We supply handling units to builders of car assembly lines, who fit them into stations of their own. They need a six-axis industrial robot arm that travels along the line on a floor track, to set heavy modules into car bodies.

1. Payload 200 kg, with its centre of gravity up to 200 mm in front of the tool face and 150 mm off its axis.
2. Reach at least 2.4 m from the arm's upright axis to the wrist centre, on both sides of the track.
3. Travel at least 1.8 m at 1 m/s or more. A runaway at full speed and load must be caught at either end.
4. At least 90°/s on the three large axes and 120°/s on the three wrist axes. The tool must turn 180° each way.
5. Tool face to ISO 9409-1-160-6-M10, with 24 V and 6 bar air at the tool. No lines may hang outside the forearm or wrist, where they catch on bodies.
6. Our control cabinet stands apart, on 400 V three-phase, and holds the drives and stop circuit. The arm must plug in, hold its pose without power, and restart without a homing run.
7. The fixed track must stand within a floor strip of 4.0 × 1.1 m, on concrete up to 15 mm out of level.
8. Under 3 t in all, with no single lift over 1.6 t.
9. Two-shift work in a dusty body shop with metal chips on the floor. Whatever needs grease must get it without the arm being taken apart.
10. Suitable for assessment to ISO 10218-1.
11. 400 a year. Mid-priced: cost counts, but stoppages cost our customers more.

**Design reasoning**

**What 200 kg means at each axis**

The load weighs 1,962 N. With 330 mm from the bend axis to the tool face, its centre of gravity lies 530 mm ahead of that axis and 150 off, a lever of 551. That makes 1,080 N m, and the wrist's own weight adds about 100. With the tool turned sideways, the roll axis sees the same moment. The elbow carries the load up to 1.71 m out, or 3,360 N m, and forearm and wrist bring it to about 4,800. These masses are estimates until castings are weighed.

**Keeping the elbow's moment off the shoulder**

A plain serial arm is the obvious layout. At 2.4 m reach, its shoulder would carry the load on a lever of 2.75 m, or 5,400 N m, and the wrist adds 1,500. That nearly fills a 7,000 N m reducer before forearm, housing and elbow drive are counted. It would need a much larger reducer or a balancer.

I put a link rod behind the lower arm instead. The two form a parallelogram that keeps an elbow bracket level, so the elbow's moment goes down the rod into the turret. The shoulder lifts weight only, on the 1,100 mm lower arm. About 600 kg beyond the knuckle gives 600 × 9.81 × 1.1 × sin 80° = 6,400 N m, and arm and rod bring it to just under 7,000. The price is three more pivots and a limit on folding: the controller keeps 30° between lower arm and forearm.

The rod's pivots lie 420 mm behind and 70 above those of the arm. The 70 matters at full lean. The distance between rod and arm is 420 cos 80° + 70 sin 80° = 142 mm; without the rise it would be 73, and the rod's force would nearly double. About 6,100 N m at the knuckle pulls the rod with 43 kN. Its 96 × 44 section, bowed by 60, then sees about 55 MPa.

With 200 mm from swing axis to shoulder and 1,160 of forearm, reach is 200 + 1,083 + 240 + 1,160 = 2,683 mm.

**Seven drives**

All motors turn at up to 3,000 rpm. Cycloidal reducers with their own main bearings serve the arm.

- Track: 35 N m through 10:1 and a 40 mm pinion radius gives 7.7 kN, enough to push about 1.8 t at 4 m/s², and a top speed of 1.26 m/s.
- Swing: 4,900 N m at 106°/s. It lifts nothing. Its bearing is rated for 29,000 N m of tilt, against about 15,000 at full reach.
- Shoulder: 48 N m × 180 × 0.88 = 7,600, so the reducer's 7,000 governs; 100°/s.
- Elbow: 4,900 N m against 4,800; 106°/s.
- Roll: 1,300 N m against about 1,180; 143°/s. Its bearings take 6,300 N m of tilt.
- Bend: 1,300 N m against about 1,180; 145°/s.
- Twist: 700 N m against 1,962 × 0.15 = 294; 214°/s.

Peaks of 2.5 times the rating do the accelerating.

**A wrist with an open middle**

Wrist motors could sit behind the elbow and drive through long concentric shafts, but those would fill the axis that the tool lines need. Instead, two 2.5 kW motors lie across the forearm. Toothed belts run down its sides under cast covers. One turns the bend reducer; the other goes through mitre gears and a spur pair to a hollow twist reducer. A 24 mm tool hose then passes a 56 mm bore at the roll axis and a 40 mm bore at the flange. Bending the wrist also turns the mitre gears, which the controller must take out.

**Pivots that carry weight sideways**

The bracket stands beside the arm, so the weight of forearm and load acts about 220 mm from the middle of the knuckle's bearings: some 450 kg makes 1 kN m of sideways tilt, and a load held out sideways doubles that. Two 32018 taper roller bearings, back to back on matched spacers, take it. The rod's lower eye has a double-row taper bearing, which keeps the rod from rolling; its upper eye has a spherical one. The shoulder's support bearing may slide 2 mm each way, because the reducer alone locates that axis.

**The track**

A ball screw would be stiff. But at 1 m/s, a 50 mm screw of 40 mm lead must turn at 1,500 rpm, and over some 2.1 m that is already about the most it may do without whipping. A rack of module 4 has no such limit, and the gearbox slides ±0.75 mm to set its backlash.

Two size 45 rails lie 600 mm apart. With the arm stretched out over a corner of the carriage, a block carries about 15,000 × 0.71 × (1/1.2 + 1/1.26) N plus a quarter of the weight, or 22 kN, and hard braking brings it to about 29. The 100 × 400 × 8 beams leave height between them for an energy chain of 125 mm radius. Seven sleepers stand on levelling screws with 17 mm of lift.

Travel is 2,000 mm, with 60 of run-out before the buffers. Each end has three that take 1.5 kJ each. A pair would do for the estimated 2.7 kJ with the drive still pushing at its rating. But at its 19 kN peak, and with 1.7 kJ of motion, 0.3 of it in the motor's rotor, a pair is full in under 70 mm. Even over the buffers' whole height of 125 mm that push adds 2.4 kJ, which makes 4.1 against the 4.5 of three. The middle one meets the striker plate over its screws, so their heads are sunk.

**Iron, aluminium and sheet**

At 400 a year, the arm's large pieces are sand castings with 3 mm of stock on their machined faces. Base, turret, lower arm, rod, bracket and wrist are ductile iron. Elbow housing and forearm are A356 aluminium, because each 10 kg beyond the knuckle costs the shoulder 106 N m and it has none to spare. Pins are 42CrMo4, and the spur gears are case-hardened 16MnCr5. The track is welded from S235 and its rail beds are milled afterwards. Skirts, guards and boxes are laser-cut sheet.

**Cables, assembly and service**

Three heavy connectors sit on the base. The harness rises through the swing axis, follows the link rod and enters the back of the elbow housing. Tool lines loop beside that housing, then run inside forearm and wrist. A wide loop would reach a few centimetres past the start of the forearm; this one has bends of 120 mm or more between its clamps, five times the lines' thickness, and ends 13 mm behind it. At the housing's rear, the lines turn more tightly, at about 50 and 70 mm; whether they bear that is to be tested. A battery-backed board keeps the encoders' turn counts.

The track is levelled, anchored and fitted with its carriage. The column goes onto two locating pins. Lower arm, rod and bracket follow, then elbow, forearm and wrist, the last two built on the bench. Nipples serve the reducers, pivots and guide blocks; old grease leaves by plugged outlets or past the pivots' seals. The bend reducer's nipple lies under a side cover and those of the guide blocks behind the skirts, which would have to come off; 22 mm holes with rubber plugs let the grease gun through instead.

**Check against the brief**

1. Payload: to be tested. Every axis holds it on estimated masses, but the shoulder and the elbow have almost no margin. Heavy castings would use it up; then lean and forearm must be cut back, at the cost of spare reach.
2. Reach: met, 2,683 mm, with ±180° of swing.
3. Travel and speed: met, 2,000 mm at 1.26 m/s. The catch at the ends isn't shown yet: 4.1 kJ against 4.5 with the drive at its peak is close for an estimated mass. The carriage's load must be weighed and the bending of the end plates worked out from the buffers' peak force; then both are to be tested.
4. Speeds: met by the gearing; the slowest are 100°/s and 143°/s. Under full load, 7,000 N m at 90°/s takes 12.5 kW from the shoulder's 7.5 kW motor, and 4,800 N m takes 8.6 from the elbow's 5.5 kW one; at 120°/s, roll and bend each take 2.8 from 2.5 kW. The motors' torque curves must show that they can give such bursts. The tool turns ±210°.
5. Tool face: met, with six M10 on a 160 mm circle, a 100 mm bore and a 10 mm pin hole. Lines outside forearm and wrist: met, there are none; the loop beside the elbow housing ends behind the start of the forearm. 24 V and air at the tool: missed by a little; the lines end inside the flange, without a plug. They need a plug and an air coupling, whose kind and seat in the flange must be worked out.
6. Cabinet: plugging in and restarting are met, with connectors and stored turn counts. Every motor has a brake, but its torque is still to be specified: at least 7,000 / 180 = 39 N m at the shoulder, 28 at the elbow, 10 at roll and bend, and 4 at the twist.
7. Floor: met, 3,500 × 936 mm and 17 mm of levelling. Connector leads on the moving carriage overhang one side by more.
8. Mass: about 2.5 t against 3, in lifts of 1.25 for the arm and 1.25 for the track against 1.6; met on estimate, to be weighed.
9. Greasing: met; covers and skirts stay on, and plugged holes in them lead to the nipples of the bend reducer and the guide blocks. Life in dust is to be tested.
10. ISO 10218-1: to be assessed. Only track and shoulder have buffers; the other axes rely on the cabinet's safety-rated limits. Whether the swing needs mechanical stops as well must be settled with the assessor.
11. Price: not costed; castings and drives must be priced before release.

Other weak spots: links pass each other by only millimetres when a shoulder buffer is squeezed. Small shrinkage voids are likely in the lower arm's pin boss, the wrist body and the tool flange, so the first castings get X-rayed there. The belts' permitted tension and life need the maker's confirmation, because a torn belt would drop the load past its motor's brake. At the motor's peak, the bend belt is pulled with about 720 N, over its working tension of 710; unless the maker allows that, the peak must be cut or the belt widened.

I haven't drawn the tool lines' plug and air coupling into the model below. Its release waits for them, for the belt maker's answer and for the open points above.

design.py (build123d, millimetres) builds the pieces and their assembly, and ends with product, the parts list, where each made piece names the folder of its shop programs. Its other words: bodies: what moves as one, the first standing still; joins: how the copies of a body hold; joints: a tree, each at 0 in the pose drawn; after: joints that move first; stops: copies that meet at the end of a range; loops: pins that close a linkage; couples: gears, screws, belts and cables; cables: drawn only; order: each copy with the way it comes from, and how far; show: about six seconds of the product at work; stands: false if it is held, hung or bolted down; mounted: what a wall, door or bench holds; carries: the load of its use; yearly: how many are made in a year; spec: the ratings, loads, sizes and flows of such a product; drives: what moves each axis; tools: tool points with their payload. Part 1 of 6:

FILE: design.py
"""Six-axis industrial robot with a parallel link and a hollow wrist, 200 kg payload, on a floor track."""

import math
from bisect import bisect
from collections import defaultdict
from functools import cache
from typing import NamedTuple

from build123d import *


# ---------------------------------------------------------------- kinds of features

def level(z, way=1, x=0, y=0):
    """A face square to z that looks up (1) or down (-1)."""
    return Plane((x, y, z), (1, 0, 0), (0, 0, way))


def side(y, way=1, x=0, z=0):
    """A face square to y that looks left (1) or right (-1)."""
    return Plane((x, y, z), (1, 0, 0), (0, way, 0))


def end(x, way=1, y=0, z=0):
    """A face square to x that looks forward (1) or back (-1)."""
    return Plane((x, y, z), (0, 1, 0), (way, 0, 0))


def behind(face, distance=0):
    """The face that lies a distance under this one and looks the other way."""
    return Plane(face.origin - face.z_dir * distance, face.x_dir, -face.z_dir)


def polar(radius, angle):
    return radius * math.cos(math.radians(angle)), radius * math.sin(math.radians(angle))


def corners(x, y):
    return (x, y), (-x, y), (-x, -y), (x, -y)


class Thread(NamedTuple):
    pitch: float
    drill: float
    clearance: float
    head: float
    counterbore: float
    key: float


METRIC = {3: Thread(0.5, 2.5, 3.4, 5.5, 6.5, 2.5), 4: Thread(0.7, 3.3, 4.5, 7, 8, 3), 5: Thread(0.8, 4.2, 5.5, 8.5, 10, 4),
          6: Thread(1, 5, 6.6, 10, 11, 5), 8: Thread(1.25, 6.8, 9, 13, 15, 6), 10: Thread(1.5, 8.5, 11, 16, 18, 8),
          12: Thread(1.75, 10.2, 13.5, 18, 20, 10), 16: Thread(2, 14, 17.5, 24, 26, 14), 20: Thread(2.5, 17.5, 22, 30, 33, 17)}  # ISO 4762 screws, ISO 273 holes


class Holes(NamedTuple):
    """Like holes in one face. kind: "tap" (blind), "tap through", "clear", "flat" (flat-bottomed), "ream" or "pin" (reamed blind);
    sink: the counterbore's depth; run: how deep the core drill goes, where a passage lies behind the thread."""
    face: Plane
    points: tuple
    size: float
    depth: float
    kind: str
    sink: float = 0
    run: float = 0


class Bolts(NamedTuple):
    """A pattern of like screws."""
    size: int
    length: float
    points: tuple

    def clear(self, face, grip, sink=0):
        return Holes(face, self.points, self.size, grip, "clear", sink)

    def tapped(self, face, grip):
        """Blind holes for these screws after they have passed through grip."""
        return Holes(face, self.points, self.size, math.ceil(self.length - grip + 2 * METRIC[self.size].pitch), "tap")

    def tapped_through(self, face, wall):
        return Holes(face, self.points, self.size, wall, "tap through")


def bolt_circle(size, length, count, diameter, first=0.5):
    return Bolts(size, length, tuple(polar(diameter / 2, 360 / count * (k + first)) for k in range(count)))


class Seat(NamedTuple):
    """A milled face or bore: d across, from its floor up by height. core: what is open before the cut; lead: the mouth's chamfer;
    straight: half the straight sides in x and y, if it is a rounded rectangle; island: a spigot that stays."""
    floor: Plane
    d: float
    height: float
    core: float = 0
    lead: float = 0
    straight: tuple = (0, 0)
    island: float = 0


class Rim(NamedTuple):
    """An outside edge of a face that the mill breaks by width: d across; straight: as for a Seat; half: only round the +y side, and down both straight sides."""
    face: Plane
    d: float
    width: float
    straight: tuple = (0, 0)
    half: bool = False


class Round(NamedTuple):
    """A turned piece along z: steps (diameter, to z) outside and inside, from z = start."""
    start: float
    outside: tuple
    inside: tuple = ()


class Leg(NamedTuple):
    """A flat of a bent sheet: corners (x, y[, radius]), holes (x, y, d), and flanges (from, to, angle, Leg) on edges that run anticlockwise.
    A flange's x runs along its edge and its y back to the bend, so its corners have y <= 0."""
    outline: tuple
    holes: tuple = ()
    flanges: tuple = ()


class Sheet(NamedTuple):
    thickness: float
    radius: float
    base: Leg


class Gear(NamedTuple):
    module: float
    teeth: int
    start: float
    stop: float

    @property
    def pitch_r(self):
        return self.module * self.teeth / 2

    @property
    def tip_d(self):
        return self.module * (self.teeth + 2)


class Motor(NamedTuple):
    """An AC servo motor: flange at z = 0, shaft along +z, plugs toward +x."""
    square: float
    flange: float
    stator: float
    brake: float
    encoder: float
    pilot: float
    collar: tuple
    shaft: tuple
    key: float
    bolts: Bolts
    end_screw: Bolts
    newton_metres: float
    o_ring: float


class Reducer(NamedTuple):
    """A cycloidal reducer: output face at z = 0, body toward -z, case flange from -front to -back; dowels clock the next link.
    port: radius and angle of the grease outlet in the output's face."""
    flange: float
    body: float
    out: float
    length: float
    front: float
    back: float
    case_bolts: Bolts
    out_bolts: Bolts
    ratio: float
    input_d: float
    dowels: tuple
    sink: float = 0
    hollow: float = 0
    port: tuple = ()


class Pivot(NamedTuple):
    """A pin that stands in one link, with bearings, seal and cap in the eye of the other.
    room: from the inner ring to the cap's flange; spacer: between two bearings; shift: how far the outer ring may slide each way; play: of the outer rings in a honed eye.
    Taper bearings have cups that end inset short of their cones, between shoulders whose bore, abutment, clears the cages."""
    journal: float
    root: float
    depth: float
    outside: float
    width: float
    bolt: Bolts
    boss: float
    cap: float
    cap_bolts: Bolts
    room: float = 20
    seal_width: float = 8
    spacer: float = 0
    shift: float = 0
    play: float = 0
    inset: float = 0
    abutment: float = 0

    @property
    def seat(self):
        return self.outside + self.play

    @property
    def top(self):
        return PIN_SHOULDER + self.width + (self.spacer + self.width if self.spacer else 0)

    @property
    def reach(self):
        return self.top + self.shift + self.room

    @property
    def seal(self):
        return self.root, self.root + SEAL_RIM, self.seal_width


class Belt(NamedTuple):
    """A toothed belt on two like pulleys: their centres, the slant of that line, and how far along it the tension roller stands."""
    centres: float
    slant: float
    roller: float
    teeth: int

    @property
    def pulley_r(self):
        return self.teeth * BELT_PITCH / (2 * math.pi) - PITCH_LINE

    @property
    def roller_aside(self):
        return self.pulley_r + BELT_BACK - ROLLER_PUSH + ROLLER / 2

    @property
    def length(self):
        return 2 * self.centres + self.teeth * BELT_PITCH + BELT_SLACK


# ---------------------------------------------------------------- axes and pose

DECK = 540
SHOULDER_X, SHOULDER_Z = 200, 670
LOWER_ARM = 1100
ELBOW_X, ELBOW_Z = 240, 180
LINK_X, LINK_Z = -420, 70
FOREARM = 1160
TOOL_FACE = 330
SWING, LEAN, DIP, ROLL, TWIST = 23, 41, 34, 0, 0
BEND = 90 - DIP
STROKE, RUN_OUT = 2000, 60  # the controller ends the stroke; past it, the carriage has the run-out to brake in before it meets the buffers

STOCK = 3  # on machined faces of castings
CLAMP_LEDGE = 8  # by which a casting is held on the mill
PLAY = 0.04  # off small pilots
MOTOR_PLAY, ADAPTER_PLAY = 0.03, 0.05  # off the pilots that line a motor up with its reducer; their seats are ground in one chucking
WIDE_PLAY, CAP_PLAY = 0.1, 0.12  # off the pilots of the links, which dowels clock; of caps
PRESS = 0.08
LEAD = 1
EDGE, SHEET_EDGE = 0.5, 0.3
PILOT_DEPTH = 5
BACKLASH = 0.06  # of the module
CENTRE = ((0, 0),)
HARNESS, CONDUIT, BRANCH, LOOP = 80, 56, 36, 26  # cable clamps
CLAMP_SCREW, CLAMP_FOOT = Bolts(8, 20, CENTRE), 6
EARTH_SCREW, EARTH_LUG = Bolts(6, 12, CENTRE), 1.5
DRAIN_PLUG, OUTLET_PLUG, PLUG_COLLAR = (8, 8), (12, 10), (4, 3)  # thread and length; how much wider the collar is, and its height
OUTLET_PORT, OUTLET_BORE, OUTLET_BOSS = 8, 12, 24  # in the reducer, and in the link that meets it
EYE_THREAD, EYE_BOSS = (12, 24), (32, 3)  # for DIN 580 eye bolts, which come out once the piece is in place: 340 kg each, 240 kg at 45 degrees
CLOCK_DOWEL, CLOCK_LAND = (10, 20), 2  # a diamond pin: it clocks the link, and gives 0.15 each way toward the pilot that centres it
DIAMOND_PLAY, DIAMOND_PRESS = 0.06, {10: 0.04, 20: 0.06}  # off a diamond pin's head; on its shank, by diameter: ISO 286 H7/x6
RIM_RUN_OUT = 0.8  # the chamfer mill's point runs so far outside the edge that it breaks
ZERO_HOLE = (6, 8)  # at an axis's zero, a gauge pin finds one of these in each of its two links
SPARE_THREAD = (8, 12)  # for the user's brackets
GREASE_HOLE = 22  # in a cover, for the grease gun's coupler; a rubber plug closes it

# ---------------------------------------------------------------- bought drives

MAIN_MOTOR = Motor(180, 18, 180, 235, 275, 114.3, (45, 8), (35, 70), 10, bolt_circle(12, 30, 4, 200), Bolts(12, 25, CENTRE), 35, 130)
SHOULDER_MOTOR = MAIN_MOTOR._replace(stator=225, brake=280, encoder=320, newton_metres=48)
WRIST_MOTOR = Motor(130, 12, 140, 182, 215, 110, (26, 27), (22, 50), 6, bolt_circle(8, 25, 4, 145), Bolts(8, 20, CENTRE), 12, 118)
MOTOR_RPM, EFFICIENCY, OVERLOAD = 3000, 0.88, 2.5
KEY_HEIGHT = {12: 3, 10: 3, 6: 2.5, 5: 2}  # DIN 6885 keys, above the shaft
KEYWAY = 0.3  # deeper than the key stands
O_RING, O_GROOVE, O_RING_BACK = 3, (2.4, 4), 5.5  # cord; the groove's depth and width; its middle, behind a reducer's flange

SWING_REDUCER = Reducer(500, 420, 380, 130, 40, 105, bolt_circle(12, 90, 16, 462), bolt_circle(16, 60, 12, 300), 38, 170, ((150, 0),), hollow=116, port=(176, -90))
SHOULDER_REDUCER = Reducer(405, 335, 290, 170, 105, 145, bolt_circle(16, 90, 12, 370), bolt_circle(16, 150, 12, 230), 180, 56, ((115, 0),), sink=50, port=(135, 150))
ELBOW_REDUCER = Reducer(330, 272, 240, 140, 100, 130, bolt_circle(12, 80, 24, 302), bolt_circle(16, 130, 12, 185), 170, 56, ((92, 0),), sink=40, port=(108, 90))
ROLL_REDUCER = Reducer(290, 240, 215, 80, 25, 55, bolt_circle(10, 55, 12, 265), bolt_circle(12, 90, 12, 175), 33, 104, ((65, 0),), sink=14, hollow=68)
BEND_REDUCER = Reducer(216, 176, 150, 80, 60, 71, bolt_circle(8, 40, 12, 197), bolt_circle(10, 80, 12, 116), 124, 44, ((58, 0),), sink=16, port=(66, 90))
TWIST_REDUCER = Reducer(246, 200, 170, 85, 20, 75, bolt_circle(8, 70, 12, 224), bolt_circle(8, 30, 12, 80), 28, 82, (polar(65, 0), polar(65, 150)), hollow=51)
SHAFT_ROOM = 3  # beyond the end of a motor's shaft

SWING_WHEEL, SWING_PINION = Gear(3, 94, 0, 30), Gear(3, 21, 30, 63)
ROLL_WHEEL, ROLL_PINION = Gear(2, 84, 0, 20), Gear(2, 22, 0, 24)
TWIST_WHEEL, TWIST_PINION = Gear(2, 54, 0, 16), Gear(2, 18, 119, 137)
TRACK_PINION, TRACK_RATIO = Gear(4, 20, 31, 73), 10
GEARBOX_SHAFT, GEARBOX_KEY, GEARBOX_SCREW = 40, 12, Bolts(16, 35, CENTRE)
MITRE = Gear(2, 22, 17, 42)  # front and back face, from the apex; the spiral teeth are drawn straight
SWING_OFFSET = SWING_WHEEL.pitch_r + SWING_PINION.pitch_r
ROLL_OFFSET = ROLL_WHEEL.pitch_r + ROLL_PINION.pitch_r
TWIST_OFFSET = TWIST_WHEEL.pitch_r + TWIST_PINION.pitch_r


class Hub(NamedTuple):
    """The end of a hollow reducer's input, which carries a wheel, and the cable sleeve that runs through it."""
    proud: float
    spigot: float
    bolts: Bolts
    sleeve: float
    seal: tuple
    flange: float
    flange_bolts: Bolts


SWING_HUB = Hub(20, 126, bolt_circle(8, 45, 6, 148), 110, (110, 130, 12), 140, bolt_circle(5, 12, 4, 126))
ROLL_HUB = Hub(16, 74, bolt_circle(6, 30, 6, 89), 64, (64, 80, 8), 92, bolt_circle(5, 12, 4, 78))
TWIST_HUB = Hub(4, 56, bolt_circle(5, 25, 6, 69), 48, (48, 62, 8), 96, TWIST_REDUCER.out_bolts)
SLEEVE_FLANGE = 4

# ---------------------------------------------------------------- pivots

EYE_GAP, PIN_SHOULDER, CAP_FLANGE, CAP_WALL, END_PLATE = 8, 22, 12, 4, 10
SEAL_RIM, SEAL_LEDGE = 20, 3  # a seal's outside is so much wider than its pin; the ledge that it stands on
PIN_SHORT = 0.2  # the end plate clamps even the narrowest inner ring of ISO 492; the pin's end limits how far it dishes
LINK_PIVOT = Pivot(50, 60, 63, 90, 23, Bolts(16, 140, CENTRE), 102, 140, bolt_circle(8, 25, 6, 116))  # spherical roller bearing 22210
SUPPORT_PIVOT = LINK_PIVOT._replace(shift=2)  # the reducer alone locates the shoulder along its axis
ROD_PIVOT = LINK_PIVOT._replace(width=49, bolt=Bolts(16, 170, CENTRE), boss=106, inset=5, abutment=85)  # double-row taper roller bearing 350210, cup 39 wide, which keeps the rod from rolling
KNUCKLE_PIVOT = Pivot(90, 100, 90, 140, 32, Bolts(20, 50, CENTRE), 112, 186, bolt_circle(8, 25, 8, 164),
                      room=15, seal_width=10, spacer=20, play=0.03, inset=8, abutment=134)  # bearings 32018, cups 24 wide, back to back on matched spacers
CUP_SLOPE = 15  # of the taper bearings' outer raceways
KNUCKLE_FLOOR, KNUCKLE_HOLLOW = 20, (50, 130)  # the socket's floor; the pin's bore
KNUCKLE_NUT, KNUCKLE_PITCH, NUT_FACE, NUT_SLOT = (120, 16), 2, 108, (10, 4)  # lock nut KM18, M90 x 2
TAB_WASHER, TAB_COUNT, TAB_SLOPE, INNER_TAB = (126, 1.75), 19, 25, (10, 3.5)  # MB18
TAB_SLOT, PIN_PROUD = (12, 4), 2  # in the pin, for the washer's inner tab; of the pin's end, past the nut

# ---------------------------------------------------------------- track: x across, y along, z from the floor

TRACK_LENGTH, TRACK_MIDDLE, GAUGE = 3450, 120, 600
SLEEPER, SLEEPER_COUNT, SLEEPER_PITCH = (920, 150, 15), 7, 480
FLOOR_PAD, PAD_GAP = (100, 140, 10), 3
ANCHOR_X, ANCHOR_HOLE, LEVELLER_Y = 378, 18, 36  # under each foot, an M16 floor anchor between two levelling screws
BEAM, BEAM_WALL = (100, 400), 8
CROSS_TUBE, CROSS_WALL, CROSS_STATIONS = 100, 6, (-960, 0, 960)
RAIL_BED, BED_STOCK = (130, 20), 4  # milled off after welding; a rib stays between rail and rack as the shoulder of both
BED_LENGTH = TRACK_LENGTH / 2  # each bed is two bars, which are milled one after the other
RAIL, RAIL_LENGTH, RAIL_PITCH = (45, 38), 3195, 105  # the blocks stay on it with the buffers squeezed flat, and slide off over its far end
BLOCK, BLOCK_Y = (86, 140, 50), 315
BLOCK_PORT = (60, 36)  # the grease port in each side of a block: from its middle toward the other block, and above the rail's foot
RACK, RACK_TEETH, RACK_BACK = 40, 190, -245  # two stock lengths, butted and drawn as one
CARRIAGE_WIDTH, CARRIAGE_FRONT, CARRIAGE_BACK, CARRIAGE_PLATE = 760, -400, 640, 40
CARRIAGE_SEAT = 2  # depth of the milled seats for blocks, base and gearbox
DRIVE_Y, GEARBOX_LENGTH, GEARBOX_PILOT, GEARBOX_RIM, GEARBOX_FLANGE = 520, 150, 130, 230, 16
MESH_SHIFT = 0.75  # the gearbox slides so far to and from the rack, to set the backlash
END_WALL, END_HEIGHT = 25, 600
SHACKLE_HOLE, SHACKLE_AT = 30, (290, 550)  # the track is lifted by its ends
TRACK_BUFFER, BUFFER_STUD, BUFFER_X, BUFFER_Z = (125, 125), (12, 18), 137, 525  # three take 4.5 kJ; at full speed and load, with the drive pushing at its peak, the carriage brings 3.8
STRIKER = (400, 130, 20)
FOOT_HEIGHT, FOOT_WIDTH, FOOT_TOP, FOOT_SLOPE, FOOT_WALL, FOOT_HOLE, FOOT_GAP = 160, 160, 65, 70, 3, 40, 2
SLEEPER_Z = FLOOR_PAD[2] + PAD_GAP
SLEEPER_TOP = SLEEPER_Z + SLEEPER[2]
BEAM_TOP = SLEEPER_TOP + BEAM[1]
BED_TOP = BEAM_TOP + RAIL_BED[1] - BED_STOCK
BEAM_OUTSIDE = (GAUGE + BEAM[0]) / 2
RACK_PITCH = math.pi * TRACK_PINION.module
DRIVE_X = RACK_BACK + RACK - TRACK_PINION.module + TRACK_PINION.pitch_r
CABLE_HOLE, CARRIAGE_WINDOW = (110, 520, 80), (0, 0, 420)  # in the carriage

# ---------------------------------------------------------------- base and turret: x forward, y left, z from the deck

BASE_SIDE, BASE_CORNER, BASE_FLANGE, BASE_TOP, BASE_CEILING, BASE_WALL = 750, 90, 40, 190, 150, 14
BASE_PAD, BASE_RELIEF = 220, 6
BASE_DOME = ((332, 38), (322, 105), (280, 172), (250, BASE_TOP + STOCK))
BASE_BOLTS = Bolts(20, 70, corners(335, 235) + corners(235, 335))
BASE_DOWELS, DOWEL, DOWEL_LAND = ((300, 300), (-300, -300)), (20, 40), 3  # a round pin, and a diamond pin that gives 0.2 each way toward it
BASE_EYES, BASE_EYE_THREAD = corners(326, 326), 20  # four DIN 580 eye bolts of 860 kg at 45 degrees lift the whole arm, folded
PORT_WIDTH, PORT_HEIGHT, PORT_Z, PORT_RIM, PORT_PLATE = 360, 170, 95, 17, 5  # connector bay
PORT_BOLTS = Bolts(6, 16, corners(171, 76) + ((0, 76), (0, -76)))
SWING_FACE = BASE_TOP - PILOT_DEPTH
TURRET_FOOT = SWING_FACE + SWING_REDUCER.back
GEAR_CEILING, TURRET_FLOOR, TURRET_WALL = 382, 405, 20
TURRET_FLANGE, TURRET_FLANGE_HEIGHT = 560, 32
CHEEK_R, LUG_R, SUPPORT_R, RIGHT_CHEEK = 218, 70, 82, -212
SHOULDER_FACE = 65
LEFT_CHEEK, CHEEK_RING = SHOULDER_FACE + SHOULDER_REDUCER.front, 50
TUB = (  # z, x from and to, y from and to, corner radius
    (315, -268, 268, -268, 268, 260), (380, -296, 300, -262, 256, 222), (450, -305, 365, -238, 196, 150),
    (530, -330, 470, -212, 166, 90), (620, -390, 540, -207, 164, 60), (900, -420, 560, -207, 164, 60))
TUB_SLOT, LINK_WALL = (-170, 132), 37  # the right wall carries the link rod's thrust
BOSS_FLAT, BOSS_FLAT_TURN, BOSS_FLAT_SLOPE = 10, 60, 35  # on the rod pin's boss, from its axis at its end: the lower arm passes it with the rear buffer squeezed
TUB_WINDOW, TUB_WINDOW_AT = (150, 110), (-10, 485)
CHEEK_PLUG, CHEEK_PLUG_AT, GAUGE_PAD_AT, SPARE_PAD_X, SPARE_PAD_Z = 62, (0, -130), polar(156, 54), 104, 392
ZERO_LUG_X = 305
WINDOW_PAD_AT, SADDLE, SADDLE_BEVEL = (-42, 600), (-78, 770, 65), (35, 8)
SWING_SEAL_LEDGE = 3  # over the seal, against the grease's pressure
STOP_Z, STOP_Y, STOP_BLOCK = 444, -25, 50
BUFFER, BUFFER_PLATE, BUFFER_BOLTS = (170, 56, 80), 10, Bolts(10, 25, ((-50, 0), (50, 0)))  # it takes 3.3 kJ; falling at full speed and load, the arm brings 2.6
BUFFER_GAP, BUFFER_STROKE = 2, 28  # at the range's end; at the rated energy
SHOULDER_RANGE, STOP_REACH = (-60, 80), STOP_BLOCK / 2 + BUFFER[2] + BUFFER_GAP
OVERTRAVEL = math.degrees((BUFFER_GAP + BUFFER_STROKE) / (SHOULDER_Z - STOP_Z))

# ---------------------------------------------------------------- lower arm and link rod: z along them, from the lower pivot

HUB_R, HEAD_R, ARM_WALL, HUB_WALL, HUB_CORE = 195, 102, 11, 50, 130
HUB_LEFT, HUB_INSIDE = SHOULDER_FACE + PILOT_DEPTH, HUB_R - ARM_WALL - 6
HUB_RIGHT = RIGHT_CHEEK + LINK_PIVOT.reach
ROD_LEFT = RIGHT_CHEEK - EYE_GAP
BRACKET_FACE = RIGHT_CHEEK - LINK_PIVOT.reach - EYE_GAP
HEAD_LEFT = BRACKET_FACE + KNUCKLE_PIVOT.reach
ARM = (  # z, x from and to, y from and to, corner radius
    (0, -188, 188, -138, 60, 40), (120, -170, 190, -142, 60, 55), (260, -112, 192, -150, 54, 70), (420, -72, 182, -164, 26, 72),
    (600, -58, 168, -204, -30, 68), (780, -64, 146, -248, -106, 60), (940, -82, 116, -269, -166, 42), (LOWER_ARM, -96, 96, -272, -182, 30))
CORE_HOLE, CORE_HOLE_AT = 50, (60, 640)
SCALLOP, SCALLOP_SLANT, SCALLOP_GAP = 500, 55, 2  # in the arm's rear right corner: its diameter, the way it faces, and its room to the link cap's screws
ROD_HALF, ROD_BOW, ROD_THICK, ROD_EYE = 48, 60, 44, 72
CLAMP_STATIONS = (330, 760)

# ---------------------------------------------------------------- elbow bracket: from the knuckle; housing: from the elbow, x along the forearm

BRACKET_PLATE, BRACKET_WEB, BRACKET_RING = 40, 36, 172  # under the reducer; between the pins
BRACKET_GUSSET = 70  # from the knuckle round the reducer
ELBOW_ZERO_AT = (-165, 90)
ELBOW_FACE = BRACKET_FACE - BRACKET_PLATE + ELBOW_REDUCER.front
SHOULDER_ADAPTER, ELBOW_ADAPTER, ADAPTER_PLATE, ADAPTER_FACE = (25, 12), (20, 2), 27, 255  # flanges under the bolts, and their counterbores; plate behind the reducer, and its diameter
HOUSING_BACK, HOUSING_FRONT, HOUSING_WALL, HOUSING_RIM, BULKHEAD = -190, 175, 10, 16, (85, 105)
HOUSING = (  # x, y from and to, z from and to, corner radius
    (HOUSING_BACK - STOCK, -122, 122, -112, 198, 42), (-120, -140, 140, -136, 200, 50), (40, -146, 146, -146, 200, 62),
    (120, -147, 147, -147, 178, 104), (HOUSING_FRONT + STOCK, -147, 147, -147, 152, 140))
ELBOW_BOSS, ELBOW_WEB, ELBOW_BOSS_WALL, ELBOW_BOSS_RING = 270, -146, 15, 48
SIDE_PAD, SIDE_PAD_X, SIDE_PAD_Y = 110, 88, 156
BOX_X, BOX_Z, BOX_SIZE, BOX_WALL = 120, 206, (150, 170, 120), 2
BOX_BOLTS = Bolts(6, 12, corners(33, 40))
REAR_Z = 43
REAR_BOLTS = Bolts(6, 12, corners(114, 95) + corners(60, 147))
ROLL_FACE = HOUSING_FRONT + ROLL_REDUCER.back

# ---------------------------------------------------------------- forearm: from the wrist centre

TUBE_BACK, FORK_BACK = ROLL_FACE - FOREARM, -745
BAND, BAND_WALL, SKIRT, SKIRT_LENGTH, TUBE_BARREL, TUBE_BORE, TUBE_DISC, TUBE_HUB, TUBE_FLANGE, TUBE_SPIGOT = 236, 1.5, 244, 58, 178, 158, 18, 36, 20, 172
TUBE_BOLTS, TUBE_DOWEL = bolt_circle(10, 45, 12, 204, 0), (polar(102, 15),)  # tightened to 50 N m, which the aluminium bears under the washers
WASHER = (10.5, 20, 2)  # ISO 7089 M10
FORK = (  # x, y from and to, z from and to, corner radius
    (FORK_BACK - STOCK, -119, 119, -119, 119, 112), (-705, -134, 134, -142, 136, 104), (-640, -143, 143, -156, 154, 76),
    (-550, -145, 145, -163, 169, 38), (-420, -145, 145, -163, 167, 38), (-330, -146, 146, -149, 122, 46), (-215, -147, 147, -94, 74, 38), (-110, -146, 146, -56, 56, 22))
FORK_WALL, FORK_GAP, CROTCH, TROUGH_FLOOR, COVER_SEAT, COVER_HEIGHT, COVER_RIM, COVER_WALL = 10, 130, -275, 150, 165, 29, 16, 5
COVER_SINK, MOTOR_SEAT, MOTOR_WINDOW, MOTOR_NOTCH, CROTCH_HOLE = 5.5, 118, (230, 138, 34), 120, 154
TWIST_BELT, BEND_BELT = Belt(506, 10, 130, 44), Belt(456, -10, 140, 52)  # the rated torques pull 270 and 290 N, two fifths of what the belts may carry
BELT_PITCH, BELT_WIDTH, PITCH_LINE, BELT_BACK, BELT_SLACK = 5, 25, 0.57, 1.7, 8  # high-torque profile 5GT
PULLEY_LENGTH, PULLEY_HUB, PULLEY_FLANGE = 41, 12, 3.5
ROLLER, ROLLER_BUSH, ROLLER_LENGTH, ROLLER_THROW, ROLLER_PUSH = 44, 32, 36, 6, 39  # it takes up the slack with which the belt goes on, and 2.5 less or more
ROLLER_SEAT, ROLLER_SCREW = TROUGH_FLOOR + 1, Bolts(8, 40, ((ROLLER_THROW, 0),))
PULLEY_FACE = MOTOR_SEAT + WRIST_MOTOR.collar[1]
DRIVEN_FACE, DRIVEN_BORE = PULLEY_FACE + PULLEY_HUB, 21  # the driven pulleys have flanges and no hub
LEFT_COVER = ((0, 0, 84), (370, -1558, -1500), (545, -28, 32), (545, 28, 32), (370, 1558, -1500))  # circles along the belt
RIGHT_COVER = ((0, 0, 126), (325, -762, -700), (500, -30, 32), (500, 30, 32), (325, 762, -700))
LEFT_COVER_BOLTS = Bolts(5, 35, (polar(76, 135), polar(76, -135), (110, 68), (110, -68), (370, 50), (370, -50), (562, 45), (562, -45)))
RIGHT_COVER_BOLTS = Bolts(5, 35, (polar(118, 180), polar(118, 95), polar(118, -95), (170, 71), (170, -71), (325, 54), (325, -54), (517, 47), (517, -47)))
BEND_FACE, BEND_RING = -66, -109
BEND_SEAL, BEND_LID_RIM, BEND_LID_HEIGHT = (30, 42, 7), 12, 19
BEND_ZERO_X, BEND_NIPPLE_R = 75, 70
FORK_LUG, FORK_LUG_TOP = (30, 28, 6), 140
BEND_BEARING, BEND_BEARING_Y = (90, 125, 18), 134  # 61918

# ---------------------------------------------------------------- wrist: from its centre, x toward the tool

DRUM, DECK_X, DECK_UNDER, TWIST_FACE = 250, 96, 114, 225
DRUM_FACE = TWIST_FACE - TWIST_REDUCER.back
CHEEK_IN, WRIST_LEFT, LEFT_CHEEK_R, RIGHT_CHEEK_R = 38, 126, 62, 86
CARTRIDGE, SMALL_BEARING, MITRE_BORE = 52, (20, 42, 12), 17  # 7004
MITRE_SHIM = (MITRE_BORE, 24, 1)  # DIN 988, chosen in steps of 0.1 to set the mesh
RETAINER, RETAINER_HOLE, RETAINER_BOLTS, CARTRIDGE_PROUD = 4, 44, Bolts(6, 16, ((0, 36), (0, -36))), 0.1  # it clamps the pinion's cartridge onto its shoulder
TRUNNION_BOLTS = bolt_circle(6, 30, 6, 71)
GUARD_BOLTS, GUARD_WALL = Bolts(4, 8, ((18, 44), (18, -44))), 1.5
CHEEK_COVER_END, CHEEK_COVER_BOLTS = 84, Bolts(4, 8, ((-45, 58), (-45, -58), (62, 72), (62, -72)))
SPOOL, SPOOL_WALL, SPOOL_DISC, SPOOL_FLANGE, SPOOL_WINDOW = 196, 11, 12, 20, (64, 110, 30)
TOOL_RIM, TOOL_PILOT, TOOL_BOLTS, TOOL_DOWEL = 200, 100, bolt_circle(10, 20, 6, 160), 10  # ISO 9409-1-160-6-M10


# ---------------------------------------------------------------- shapes that many pieces use

def barrel(face, d, start, stop, d_stop=None):
    """A cylinder or cone on the face's axis, from start to stop above it."""
    if d_stop is None:
        return Solid.make_cylinder(d / 2, stop - start, face.offset(start))
    return Solid.make_cone(d / 2, d_stop / 2, stop - start, face.offset(start))


def polygon(points):
    """A face through corners (x, y) or (x, y, radius)."""
    face = Face(Wire.make_polygon([p[:2] for p in points]))
    for x, y, radius in (p for p in points if len(p) > 2):
        face = face.fillet_2d(radius, [face.vertices().sort_by_distance((x, y, 0))[0]])
    return face


def oblong(width, height, radius, x=0, y=0):
    return tuple((x + u, y + v, radius) if radius else (x + u, y + v) for u, v in corners(width / 2, height / 2))


def slab(face, outline, start, stop):
    """An outline drawn on the face, from start to stop above it."""
    return Solid.extrude(face.offset(start) * outline, face.z_dir * (stop - start))


def wrap(circles, grow=0):
    """The face inside a band that runs anticlockwise round circles (x, y, radius); it passes inside those with a negative radius."""
    circles = [(Vector(x, y), r + grow) for x, y, r in circles]
    normals = []
    for (a, ra), (b, rb) in zip(circles, circles[1:] + circles[:1]):
        normals.append((b - a).normalized().rotate(Axis.Z, -math.degrees(math.acos((ra - rb) / (b - a).length))))
    edges = []
    for k, (centre, r) in enumerate(circles):
        after, r_after = circles[(k + 1) % len(circles)]
        edges.append(Edge.make_tangent_arc(centre + normals[k - 1] * r, normals[k - 1].rotate(Axis.Z, 90), centre + normals[k] * r))
        edges.append(Edge.make_line(centre + normals[k] * r, after + normals[k] * r_after))
    return Face(Wire(edges))


def drafted(face, circles, start, stop, grow_start=0, grow_stop=0):
    """A wrapped outline from start to stop above the face, grown by so much at each end."""
    return Solid.make_loft([face.offset(z) * wrap(circles, grow).outer_wire() for z, grow in ((start, grow_start), (stop, grow_stop))], ruled=True)


def row_at(rows, s):
    """The row at s, on curves that pass through the given rows and never overshoot them."""
    rates = [[(v - u) / (b[0] - a[0]) for u, v in zip(a, b)] for a, b in zip(rows, rows[1:])]
    slopes = [rates[0], *([2 * p * q / (p + q) if p * q > 0 else 0 for p, q in zip(a, b)] for a, b in zip(rates, rates[1:])), rates[-1]]
    k = min(max(bisect([r[0] for r in rows], s) - 1, 0), len(rows) - 2)
    h = rows[k + 1][0] - rows[k][0]
    t = (s - rows[k][0]) / h
    return [(1 + 2 * t) * (1 - t) ** 2 * a + t * (1 - t) ** 2 * h * p + t * t * (3 - 2 * t) * b + t * t * (t - 1) * h * q
            for a, b, p, q in zip(rows[k], rows[k + 1], slopes[k], slopes[k + 1])]


def skin(rows, face, wall=0, start=None, stop=None, sections=13):
    """A smooth body through rounded rectangles that stand above the face; with wall, the room inside it."""
    start, stop = rows[0][0] if start is None else start, rows[-1][0] if stop is None else stop
    wires = []
    for k in range(sections):
        s, x0, x1, y0, y1, radius = row = row_at(rows, start + (stop - start) * k / (sections - 1))
        inset = [wall * math.hypot(1, b - a) for a, b in zip(row[1:5], row_at(rows, s + 1)[1:5])]
        x0, x1, y0, y1 = x0 + inset[0], x1 - inset[1], y0 + inset[2], y1 - inset[3]
        radius = min(radius - wall, (x1 - x0) / 2 - 5, (y1 - y0) / 2 - 5)
        wires.append(face.offset(s) * polygon(oblong(x1 - x0, y1 - y0, radius, (x0 + x1) / 2, (y0 + y1) / 2)).outer_wire())
    return Solid.make_loft(wires)


def spun(points, face=Plane.XY):
    """A section (radius, z[, corner radius]) revolved about the face's axis."""
    return face * Solid.revolve(Plane.XZ * polygon(points), 360, Axis.Z)


def hole_cutters(holes):
    """The room that drill, tap and counterbore leave."""
    size, depth = holes.size, holes.depth
    if holes.kind == "tap":
        core, run = METRIC[size].drill / 2, holes.run or depth + 2 * METRIC[size].pitch
        section = [(size / 2, 0), (size / 2, -depth), (core, -depth), (core, -run), (0, -run - core * math.tan(math.radians(20)))]
    elif holes.kind == "pin":
        section = [(size / 2, 0), (size / 2, -depth), (0, -depth - size / 2 * math.tan(math.radians(20)))]
    elif holes.kind == "clear":
        r, sunk = METRIC[size].clearance / 2, METRIC[size].counterbore / 2
        section = ([(sunk, 0), (sunk, -holes.sink), (r, -holes.sink)] if holes.sink else [(r, 0)]) + [(r, -depth), (0, -depth)]
    else:
        section = [(size / 2, 0), (size / 2, -depth), (0, -depth)]
    cutter = spun([(0, 0), *section])
    return [holes.face.location * Pos(x, y) * cutter for x, y in holes.points]


def seat_cutter(seat):
    r, h, lead = seat.d / 2, seat.height, seat.lead
    if any(seat.straight):
        return slab(seat.floor, wrap([(x, y, r) for x, y in dict.fromkeys(corners(*seat.straight))]), 0, h)
    mouth = [(r, h - lead), (r + lead, h)] if lead else [(r, h)]
    return spun([(seat.island / 2, 0), (r, 0), *mouth, (seat.island / 2, h)], seat.floor)


def rim_cutter(rim):
    r, depth, (x, y) = rim.d / 2 + RIM_RUN_OUT, rim.width + RIM_RUN_OUT, rim.straight
    if any(rim.straight):
        circles = [(u, v, r) for u, v in corners(x, y)]
        ring = slab(rim.face, wrap(circles, depth), -depth, 0).cut(drafted(rim.face, circles, -depth, 0, 0, -depth))
    else:
        ring = spun(((r - depth, 0), (r, -depth), (r + depth, 0)), rim.face)
    return ring.split(Plane(rim.face.origin - rim.face.y_dir * y, z_dir=rim.face.y_dir)) if rim.half else ring


def machine(features):
    """Cuts seats, rims and holes from the piece that is being built."""
    for seat in (f for f in features if isinstance(f, Seat)):
        add(seat_cutter(seat), mode=Mode.SUBTRACT)
    for rim in (f for f in features if isinstance(f, Rim)):
        add(rim_cutter(rim), mode=Mode.SUBTRACT)
    cutters = [cutter for f in features if isinstance(f, Holes) for cutter in hole_cutters(f)]
    if cutters:
        add(cutters, mode=Mode.SUBTRACT)


def facing(face, d, core=0, height=STOCK + 1):
    return Seat(face, d, height, core)


def bore(mouth, d, depth, core=None, lead=LEAD):
    """A bore under a machined face; it is cast smaller by the stock."""
    return Seat(mouth.offset(-depth), d, depth, d - 2 * STOCK if core is None else core, lead)


def contour(start, steps, sign):
    """Points (radius, z) along turned steps, with their edges broken and small steps tapered; sign is 1 outside and -1 inside."""
    points, z = [], start
    for k, (d, stop) in enumerate(steps):
        r = d / 2
        before, after = (sign * (d - steps[n][0]) if d and 0 <= n < len(steps) else d for n in (k - 1, k + 1))
        points += [(r - sign * EDGE, z), (r, z + EDGE)] if before > 3 * EDGE else [(r, z + 2 * LEAD * (before > 0))]
        points += [(r, stop - EDGE), (r - sign * EDGE, stop)] if after > 3 * EDGE else [(r, stop - 2 * LEAD * (after > 0))]
        z = stop
    return points


def turned(shape, features=(), gear=None, key=None):
    """A turned piece with its holes, teeth and keyway."""
    inside = shape.inside or ((0, shape.outside[-1][1]),)
    with BuildPart() as part:
        with BuildSketch(Plane.XZ):
            Polygon(*contour(shape.start, shape.outside, 1), *reversed(contour(shape.start, inside, -1)), align=None)
        revolve(axis=Axis.Z)
        if gear:
            add(tooth_gaps(gear), mode=Mode.SUBTRACT)
        if key:
            add(key_block(inside[0][0], key, shape.start, inside[-1][1], KEYWAY), mode=Mode.SUBTRACT)
        machine(features)
    return part.part


def key_block(shaft, key, start, stop, extra=0, play=0):
    """A key or keyway on the +x side of a shaft."""
    top = shaft / 2 + KEY_HEIGHT[key] + extra
    return slab(Plane.XY, polygon(oblong(top, key - play, 0, top / 2)), start, stop)


def gap_flank(module, teeth, backlash):
    """One side of a tooth gap as a 20 degree hob leaves it: (radius, angle from the gap's middle) along fillet and involute."""
    pressure, pitch_r, nose = math.radians(20), module * teeth / 2, 0.3 * module
    base_r, sunk = pitch_r * math.cos(pressure), 1.25 * module - nose
    half = math.pi * module / 4 + backlash / 2
    shift = half - sunk * math.tan(pressure) - nose / math.cos(pressure)
    points = []
    for angle in map(math.radians, (90, 62, 42, 29, 22)):
        x, y = sunk / math.tan(angle) + nose * math.cos(angle), pitch_r - sunk - nose * math.sin(angle)
        points.append((math.hypot(x, y), math.atan2(x, y) - (sunk / math.tan(angle) - shift) / pitch_r))
    low = max(points[-1][0], base_r)
    for k in range(1, 6):
        r = low + (pitch_r + 1.25 * module - low) * k / 5
        roll = math.acos(base_r / r)
        points.append((r, half / pitch_r + math.tan(roll) - roll - math.tan(pressure) + pressure))
    return points


def gap_face(module, teeth, backlash):
    """A tooth gap whose middle lies on +x."""
    left, right = ([Vector(r * math.cos(a), way * r * math.sin(a)) for r, a in gap_flank(module, teeth, backlash)] for way in (1, -1))
    return Face(Wire([Edge.make_spline(left), Edge.make_line(left[-1], right[-1]), Edge.make_spline(right[::-1]), Edge.make_line(right[0], left[0])]))


def tooth_gaps(gear):
    """The gaps of a spur gear that has a tooth on +x."""
    gap = slab(Plane.XY, gap_face(gear.module, gear.teeth, BACKLASH * gear.module), gear.start, gear.stop)
    return [Rot(0, 0, 360 / gear.teeth * (k + 0.5)) * gap for k in range(gear.teeth)]


def leg_face(leg):
    return Face(polygon(leg.outline).outer_wire(), [Wire.make_circle(d / 2, level(0, 1, x, y)) for x, y, d in leg.holes])


def edge_frame(start, stop):
    return Pos(*start) * Rot(0, 0, math.degrees(math.atan2(stop[1] - start[1], stop[0] - start[0])))


def sheet_solids(sheet, leg, place):
    """The flats and bends of a leg and of all flanges on it."""
    t = sheet.thickness
    solids = [place * slab(Plane.XY, leg_face(leg), 0, t)]
    for start, stop, angle, flange in leg.flanges:
        edge, axis_z = place * edge_frame(start, stop), t + sheet.radius if angle > 0 else -sheet.radius
        section = Plane.XZ * polygon(((0, 0), (math.dist(start, stop), 0), (math.dist(start, stop), t), (0, t)))
        solids.append(edge * Solid.revolve(section, abs(angle), Axis((0, 0, axis_z), (-math.copysign(1, angle), 0, 0))))
        solids += sheet_solids(sheet, flange, edge * Pos(0, 0, axis_z) * Rot(-angle, 0, 0) * Pos(0, 0, -axis_z))
    return solids


def folded(sheet, features=()):
    with BuildPart() as part:
        for solid in sheet_solids(sheet, sheet.base, Location()):
            add(solid)
        machine(features)
    return part.part


def sheet_rims(sheet, width=SHEET_EDGE):
    """The cut outline on both faces of an oblong piece that is too large to tumble; a flange may stand on its -y side."""
    r, bent, (xs, ys) = sheet.base.outline[0][2], bool(sheet.base.flanges), zip(*(corner[:2] for corner in sheet.base.outline))
    low, high = min(ys) + r, max(ys) - r
    return [Rim(Plane((0, (low + high) / 2, z), (way, 0, 0), (0, 0, way)), 2 * r, width, (max(xs) - r, (high - low) / 2), bent) for z, way in ((0, -1), (sheet.thickness, 1))]


def strip(length, height, holes=(), flanges=(), radius=0):
    """A rectangular flange."""
    far = [(x, -height, radius) if radius else (x, -height) for x in (0, length)]
    return Leg(((0, 0), *far, (length, 0)), holes, flanges)


def cut_holes(bolts, x=0, y=0):
    return tuple((x + u, y + v, METRIC[bolts.size].clearance) for u, v in bolts.points)


def pin_socket(face, pivot):
    """What takes a pivot pin: its seat, and the thread for its bolt. The knuckle pin's bolt comes from behind."""
    seat = [facing(face, pivot.root + 60, pivot.root - 2 * STOCK), bore(face, pivot.root, pivot.depth, 1)]
    if pivot is KNUCKLE_PIVOT:
        back = behind(face, pivot.depth + KNUCKLE_FLOOR)
        return [*seat, facing(back, 40), pivot.bolt.clear(back, KNUCKLE_FLOOR)]
    return [*seat, pivot.bolt.tapped(face.offset(-pivot.depth), pivot.depth + pivot.top + END_PLATE)]


def pin_boss(face, pivot):
    """The boss round a pin's socket, and its cored pocket."""
    r = pivot.root / 2 + 24
    return spun(((0, -pivot.boss), (r - 2, -pivot.boss, 10), (r, STOCK), (0, STOCK)), face), barrel(face, pivot.root - 2 * STOCK - 2, STOCK - pivot.depth, STOCK + 1, pivot.root - 2 * STOCK)


def pin_eye(face, pivot, d):
    """The eye for the pin that stands in the face: both its ends, bearing seat, room for a taper bearing's cage, seal seat and cap threads."""
    cap, seal, mouth = face.offset(pivot.reach), pivot.seal[1], PIN_SHOULDER - pivot.shift
    core, shoulder = seal - 2 * STOCK, mouth + pivot.inset
    cage_room = [bore(face.offset(shoulder), pivot.abutment, pivot.inset, core, 0)] if pivot.inset else []
    return [facing(behind(face.offset(EYE_GAP)), d, core), facing(cap, d, core), bore(cap, pivot.seat, pivot.reach - shoulder, core), *cage_room,
            bore(face.offset(mouth), seal, mouth - EYE_GAP - SEAL_LEDGE), pivot.cap_bolts.tapped(cap, CAP_FLANGE)]


def eye_core(face, pivot):
    return barrel(face, pivot.seal[1] - 2 * STOCK, EYE_GAP - STOCK - 1, pivot.reach + STOCK + 1)


def dowel_holes(face, points, wall=0, mirrored=False):
    """Holes for the dowels that clock a joint: blind, or through a wall. Its second face has them mirrored."""
    points = tuple((x, -y if mirrored else y) for x, y in points)
    return Holes(face, points, CLOCK_DOWEL[0], wall or CLOCK_DOWEL[1] / 2 + 1, "ream" if wall else "pin")


def zero_hole(face, wall=0):
    return Holes(face, CENTRE, ZERO_HOLE[0], wall or ZERO_HOLE[1], "ream" if wall else "pin")


def spare_threads(face, points):
    return Holes(face, points, *SPARE_THREAD, "tap")


def output_seat(face, reducer, core, d, wall=0):
    """What takes a reducer's output: a faced rim, the pilot and the dowel holes. The face is the output's, and looks at the reducer."""
    return [facing(face.offset(PILOT_DEPTH), d, core), bore(face.offset(PILOT_DEPTH), reducer.out, PILOT_DEPTH, core), dowel_holes(face, reducer.dowels, wall, True)]


def motor_seat(face, motor, wall):
    """The flange seat, pilot bore and threads for a motor that drives by spur gears or belt, and needs no close fit."""
    straight = (motor.square + 4 - 63) / 2
    return [Seat(face, 63, STOCK + 1, motor.pilot - 2 * STOCK, straight=(straight, straight)), bore(face, motor.pilot + PLAY, wall), motor.bolts.tapped(face, motor.flange)]


def motor_groove(face, motor):
    """The groove for the O-ring under a motor that closes a grease chamber."""
    depth, width = O_GROOVE
    return Seat(face.offset(-depth), motor.o_ring + O_RING + width, depth, island=motor.o_ring + O_RING - width)


def motor_pad(face, motor, depth):
    """The raised pad for a motor's flange."""
    return slab(face, polygon(oblong(motor.square + 2, motor.square + 2, 31)), -depth, STOCK)


def clamp_eye(d):
    """The middle of a cable clamp's ring, from its screw."""
    return d / 2 + 18, 0, d / 2 + CLAMP_FOOT + 1


def clamp_pad(face, d, height):
    """The pad under the whole foot of a cable clamp."""
    x = clamp_eye(d)[0]
    return slab(face, polygon(oblong(x + 28, 26, 8, x / 2)), -height, 0)


def nipple_hole(face, x, y, wall):
    return Holes(face, ((x, y),), 6, wall, "tap through")


def drain_hole(face, x, y, wall):
    """Where old grease leaves a chamber while it is filled"""
    return Holes(face, ((x, y),), DRAIN_PLUG[0], wall, "tap through")


def grease_outlet(face, reducer, rim, depth):
    """New grease goes in on a reducer's motor side and drives the old through the cycloid to the port in its output, which this face meets.
    Gives the hole under that port, and the passage that crosses it at depth and ends in a plug at radius rim"""
    radius, angle = reducer.port
    out = face.from_local_coords((*polar(1, -angle), 0)) - face.origin
    mouth = Plane(face.origin + out * rim - face.z_dir * depth, face.z_dir, out)
    return (Holes(face, (polar(radius, -angle),), OUTLET_BORE, depth + OUTLET_BORE / 2 + 1, "flat"),
            Holes(mouth, CENTRE, OUTLET_PLUG[0], OUTLET_PLUG[1] + 3, "tap", run=rim - radius - 2))


def outlet_boss(outlet, length):
    return barrel(outlet[1].face, OUTLET_BOSS, -length, 0)


def eye_thread(x, y, z):
    """The thread for an eye bolt, in a boss that stands on this point."""
    return Holes(level(z + EYE_BOSS[1], 1, x, y), CENTRE, *EYE_THREAD, "tap")


def eye_boss(thread):
    return barrel(thread.face, EYE_BOSS[0], -4 * EYE_BOSS[1], 0)


# ---------------------------------------------------------------- base

PORT_FACE = Plane((-BASE_SIDE / 2, 0, PORT_Z), (0, -1, 0), (-1, 0, 0))
PAD_CENTRES = corners((BASE_SIDE - BASE_PAD) / 2, (BASE_SIDE - BASE_PAD) / 2)
BASE_ANCHORS = BASE_BOLTS.clear(level(BASE_FLANGE - 2), BASE_FLANGE - 2)
BASE_OUT_HOLES = SWING_REDUCER.out_bolts.clear(level(BASE_CEILING, -1), SWING_FACE - BASE_CEILING)
BASE_CLAMP_FACE = level(BASE_CEILING + 12, -1, -212, -58)
BASE_EARTH_FACE = level(BASE_CLAMP_FACE.origin.Z, -1, -195, 90)
BASE_ZERO = zero_hole(level(BASE_CEILING, 1, ZERO_LUG_X))
SWING_OUTLET = grease_outlet(level(SWING_FACE), SWING_REDUCER, 288, 11)

BASE_CUTS = [
    *(Seat(level(0, -1, x, y), 50, STOCK + 1, straight=(BASE_PAD / 2 - 15,) * 2) for x, y in PAD_CENTRES),
    facing(level(BASE_CEILING, -1), 360, SWING_HUB.sleeve - 2 * STOCK),
    *output_seat(level(SWING_FACE), SWING_REDUCER, SWING_HUB.sleeve - 2 * STOCK, 520),
    bore(level(BASE_CEILING, -1), SWING_HUB.sleeve, SWING_FACE - BASE_CEILING + 1),
    *(facing(level(BASE_FLANGE - 2, 1, x, y), 40) for x, y in BASE_BOLTS.points), *(facing(level(BASE_FLANGE - 2, 1, x, y), 44) for x, y in BASE_EYES),
    Holes(level(BASE_FLANGE - 2), BASE_EYES, BASE_EYE_THREAD, BASE_FLANGE - 2, "tap through"), *SWING_OUTLET,
    BASE_ANCHORS, BASE_OUT_HOLES, Holes(level(BASE_FLANGE), BASE_DOWELS, DOWEL[0], BASE_FLANGE, "ream"), PORT_BOLTS.tapped(PORT_FACE, PORT_PLATE),
    CLAMP_SCREW.tapped(BASE_CLAMP_FACE, CLAMP_FOOT), EARTH_SCREW.tapped(BASE_EARTH_FACE, EARTH_LUG), SWING_HUB.flange_bolts.tapped(level(BASE_CEILING, -1), SLEEVE_FLANGE), BASE_ZERO]


@cache
def base_casting():
    (r0, z0), (r1, z1), (r2, z2), (r3, z3) = BASE_DOME
    wall = BASE_WALL
    with BuildPart() as part:
        with BuildSketch(level(BASE_RELIEF)):
            RectangleRounded(BASE_SIDE, BASE_SIDE, BASE_CORNER)
        extrude(amount=BASE_FLANGE - BASE_RELIEF)
        for x, y in PAD_CENTRES:
            add(slab(level(0, 1, x, y), polygon(oblong(BASE_PAD - 20, BASE_PAD - 20, BASE_CORNER - 10)), -STOCK, BASE_RELIEF))
        add(spun(((0, z0), (r0 + 14, z0), (r0 + 14, BASE_FLANGE), (r0, BASE_FLANGE + 8, 12), (r1, z1, 120), (r2, z2, 60), (r3, z3), (0, z3))))
        add(slab(PORT_FACE, polygon(oblong(PORT_WIDTH, PORT_HEIGHT + 4, 14, 0, -2)), -190, 0))
        add([barrel(BASE_ZERO.face, 30, -45, 0, 26), outlet_boss(SWING_OUTLET, 40)])
        for angle in (45, 135):
            rib = polygon(((-400, z0), (400, z0), (400, BASE_FLANGE + 6), (285, 150), (-285, 150), (-400, BASE_FLANGE + 6)))
            add(Rot(0, 0, angle) * slab(Plane.XZ, rib, -9, 9))
        ceiling = BASE_CLAMP_FACE.origin.Z
        room = ((0, -10), (r0 - wall, -10), (r0 - wall, BASE_FLANGE + 8), (r1 - wall, z1 - 3, 106), (r2 - wall + 2, ceiling, 20), (190, ceiling), (172, BASE_CEILING - STOCK), (0, BASE_CEILING - STOCK))
        add(spun(room), mode=Mode.SUBTRACT)
        add(slab(PORT_FACE, polygon(oblong(PORT_WIDTH - 2 * PORT_RIM, PORT_HEIGHT - 2 * PORT_RIM, 12)), -170, 1), mode=Mode.SUBTRACT)
        add(barrel(Plane.XY, SWING_HUB.sleeve - 2 * STOCK, 0, z3), mode=Mode.SUBTRACT)
    return part.part


@cache
def make_base():
    with BuildPart() as part:
        add(base_casting())
        machine(BASE_CUTS)
    return part.part


# ---------------------------------------------------------------- turret

SWING_MOTOR_FACE = Plane((-SWING_OFFSET, 0, TURRET_FLOOR), (-1, 0, 0), (0, 0, 1))
CHEEK_FACE = side(LEFT_CHEEK, 1, SHOULDER_X, SHOULDER_Z)
SUPPORT_FACE = side(HUB_RIGHT, -1, SHOULDER_X, SHOULDER_Z)
LUG_FACE = side(RIGHT_CHEEK, -1, SHOULDER_X + LINK_X, SHOULDER_Z + LINK_Z)
STOP_FACES = [end(SHOULDER_X + way * STOP_BLOCK / 2, way, STOP_Y, STOP_Z) for way in (1, -1)]
TURRET_NIPPLE = nipple_hole(level(TURRET_FLOOR - 2), -110, -112, TURRET_FLOOR - GEAR_CEILING)
TURRET_CLAMP_FACE = Plane((6, -135, TURRET_FLOOR + 26), (-1, 0, 0), (0, 0, 1))
LEAD_CLAMP_FACE = Plane((-14, 142, 525), (-1, 0, 0), (0, -1, 0))  # on the left wall, for the leads of axes 1 and 2
TURRET_EYES = [eye_thread(SHOULDER_X, RIGHT_CHEEK + 23.5, SHOULDER_Z + CHEEK_R - 3), eye_thread(SHOULDER_X, LEFT_CHEEK - 18, SHOULDER_Z + CHEEK_R),
               eye_thread(SHOULDER_X + LINK_X, RIGHT_CHEEK + 23.5, SHOULDER_Z + LINK_Z + LUG_R)]
WINDOW_PAD_FACE = side(RIGHT_CHEEK, -1, *WINDOW_PAD_AT)
CHEEK_PLUG_FACE = side(RIGHT_CHEEK - 6, -1, SHOULDER_X + CHEEK_PLUG_AT[0], SHOULDER_Z + CHEEK_PLUG_AT[1])
GAUGE_PAD_FACE = side(RIGHT_CHEEK, -1, SHOULDER_X + GAUGE_PAD_AT[0], SHOULDER_Z + GAUGE_PAD_AT[1])
SPARE_PAD_FACES = [side(-270, -1, way * SPARE_PAD_X, SPARE_PAD_Z) for way in (1, -1)]
GAUGE_THREAD = polar(28, -36)
TURRET_JIG_HOLES = [
    *(CLAMP_SCREW.tapped(face, CLAMP_FOOT) for face in (TURRET_CLAMP_FACE, LEAD_CLAMP_FACE)), *TURRET_EYES, TURRET_NIPPLE, spare_threads(WINDOW_PAD_FACE, CENTRE),
    zero_hole(level(TURRET_FOOT + 2, -1, ZERO_LUG_X), 36), zero_hole(GAUGE_PAD_FACE, TUB_SLOT[0] - RIGHT_CHEEK + 1),
    spare_threads(GAUGE_PAD_FACE, (GAUGE_THREAD,)), *(spare_threads(face, ((0, -10), (0, 10))) for face in SPARE_PAD_FACES)]
TURRET_CUTS = [
    facing(level(TURRET_FOOT, -1), TURRET_FLANGE + 6, SWING_REDUCER.body - 2 * STOCK),
    bore(level(TURRET_FOOT, -1), SWING_REDUCER.body, 34),
    SWING_REDUCER.case_bolts.tapped(level(TURRET_FOOT, -1), SWING_REDUCER.back - SWING_REDUCER.front),
    *motor_seat(SWING_MOTOR_FACE, MAIN_MOTOR, TURRET_FLOOR - GEAR_CEILING + 1), motor_groove(SWING_MOTOR_FACE, MAIN_MOTOR),
    facing(level(TURRET_FLOOR), 156, SWING_REDUCER.hollow),
    bore(level(GEAR_CEILING, -1), SWING_HUB.seal[1], TURRET_FLOOR - SWING_SEAL_LEDGE - GEAR_CEILING, SWING_REDUCER.hollow), *TURRET_JIG_HOLES,
    facing(CHEEK_FACE, 2 * CHEEK_R + 6, SHOULDER_REDUCER.body - 2 * STOCK), bore(CHEEK_FACE, SHOULDER_REDUCER.body, CHEEK_RING + 1),
    SHOULDER_REDUCER.case_bolts.tapped(CHEEK_FACE, SHOULDER_ADAPTER[0] + SHOULDER_REDUCER.back - SHOULDER_REDUCER.front),
    *pin_eye(SUPPORT_FACE, SUPPORT_PIVOT, 170)[1:], *pin_socket(LUG_FACE, ROD_PIVOT),
    *(BUFFER_BOLTS.tapped(face, BUFFER_PLATE) for face in STOP_FACES)]
TURRET_RIMS = [Rim(level(TURRET_FOOT, -1), TURRET_FLANGE, EDGE), Rim(SUPPORT_FACE.offset(SUPPORT_PIVOT.reach), 2 * SUPPORT_R, EDGE)]
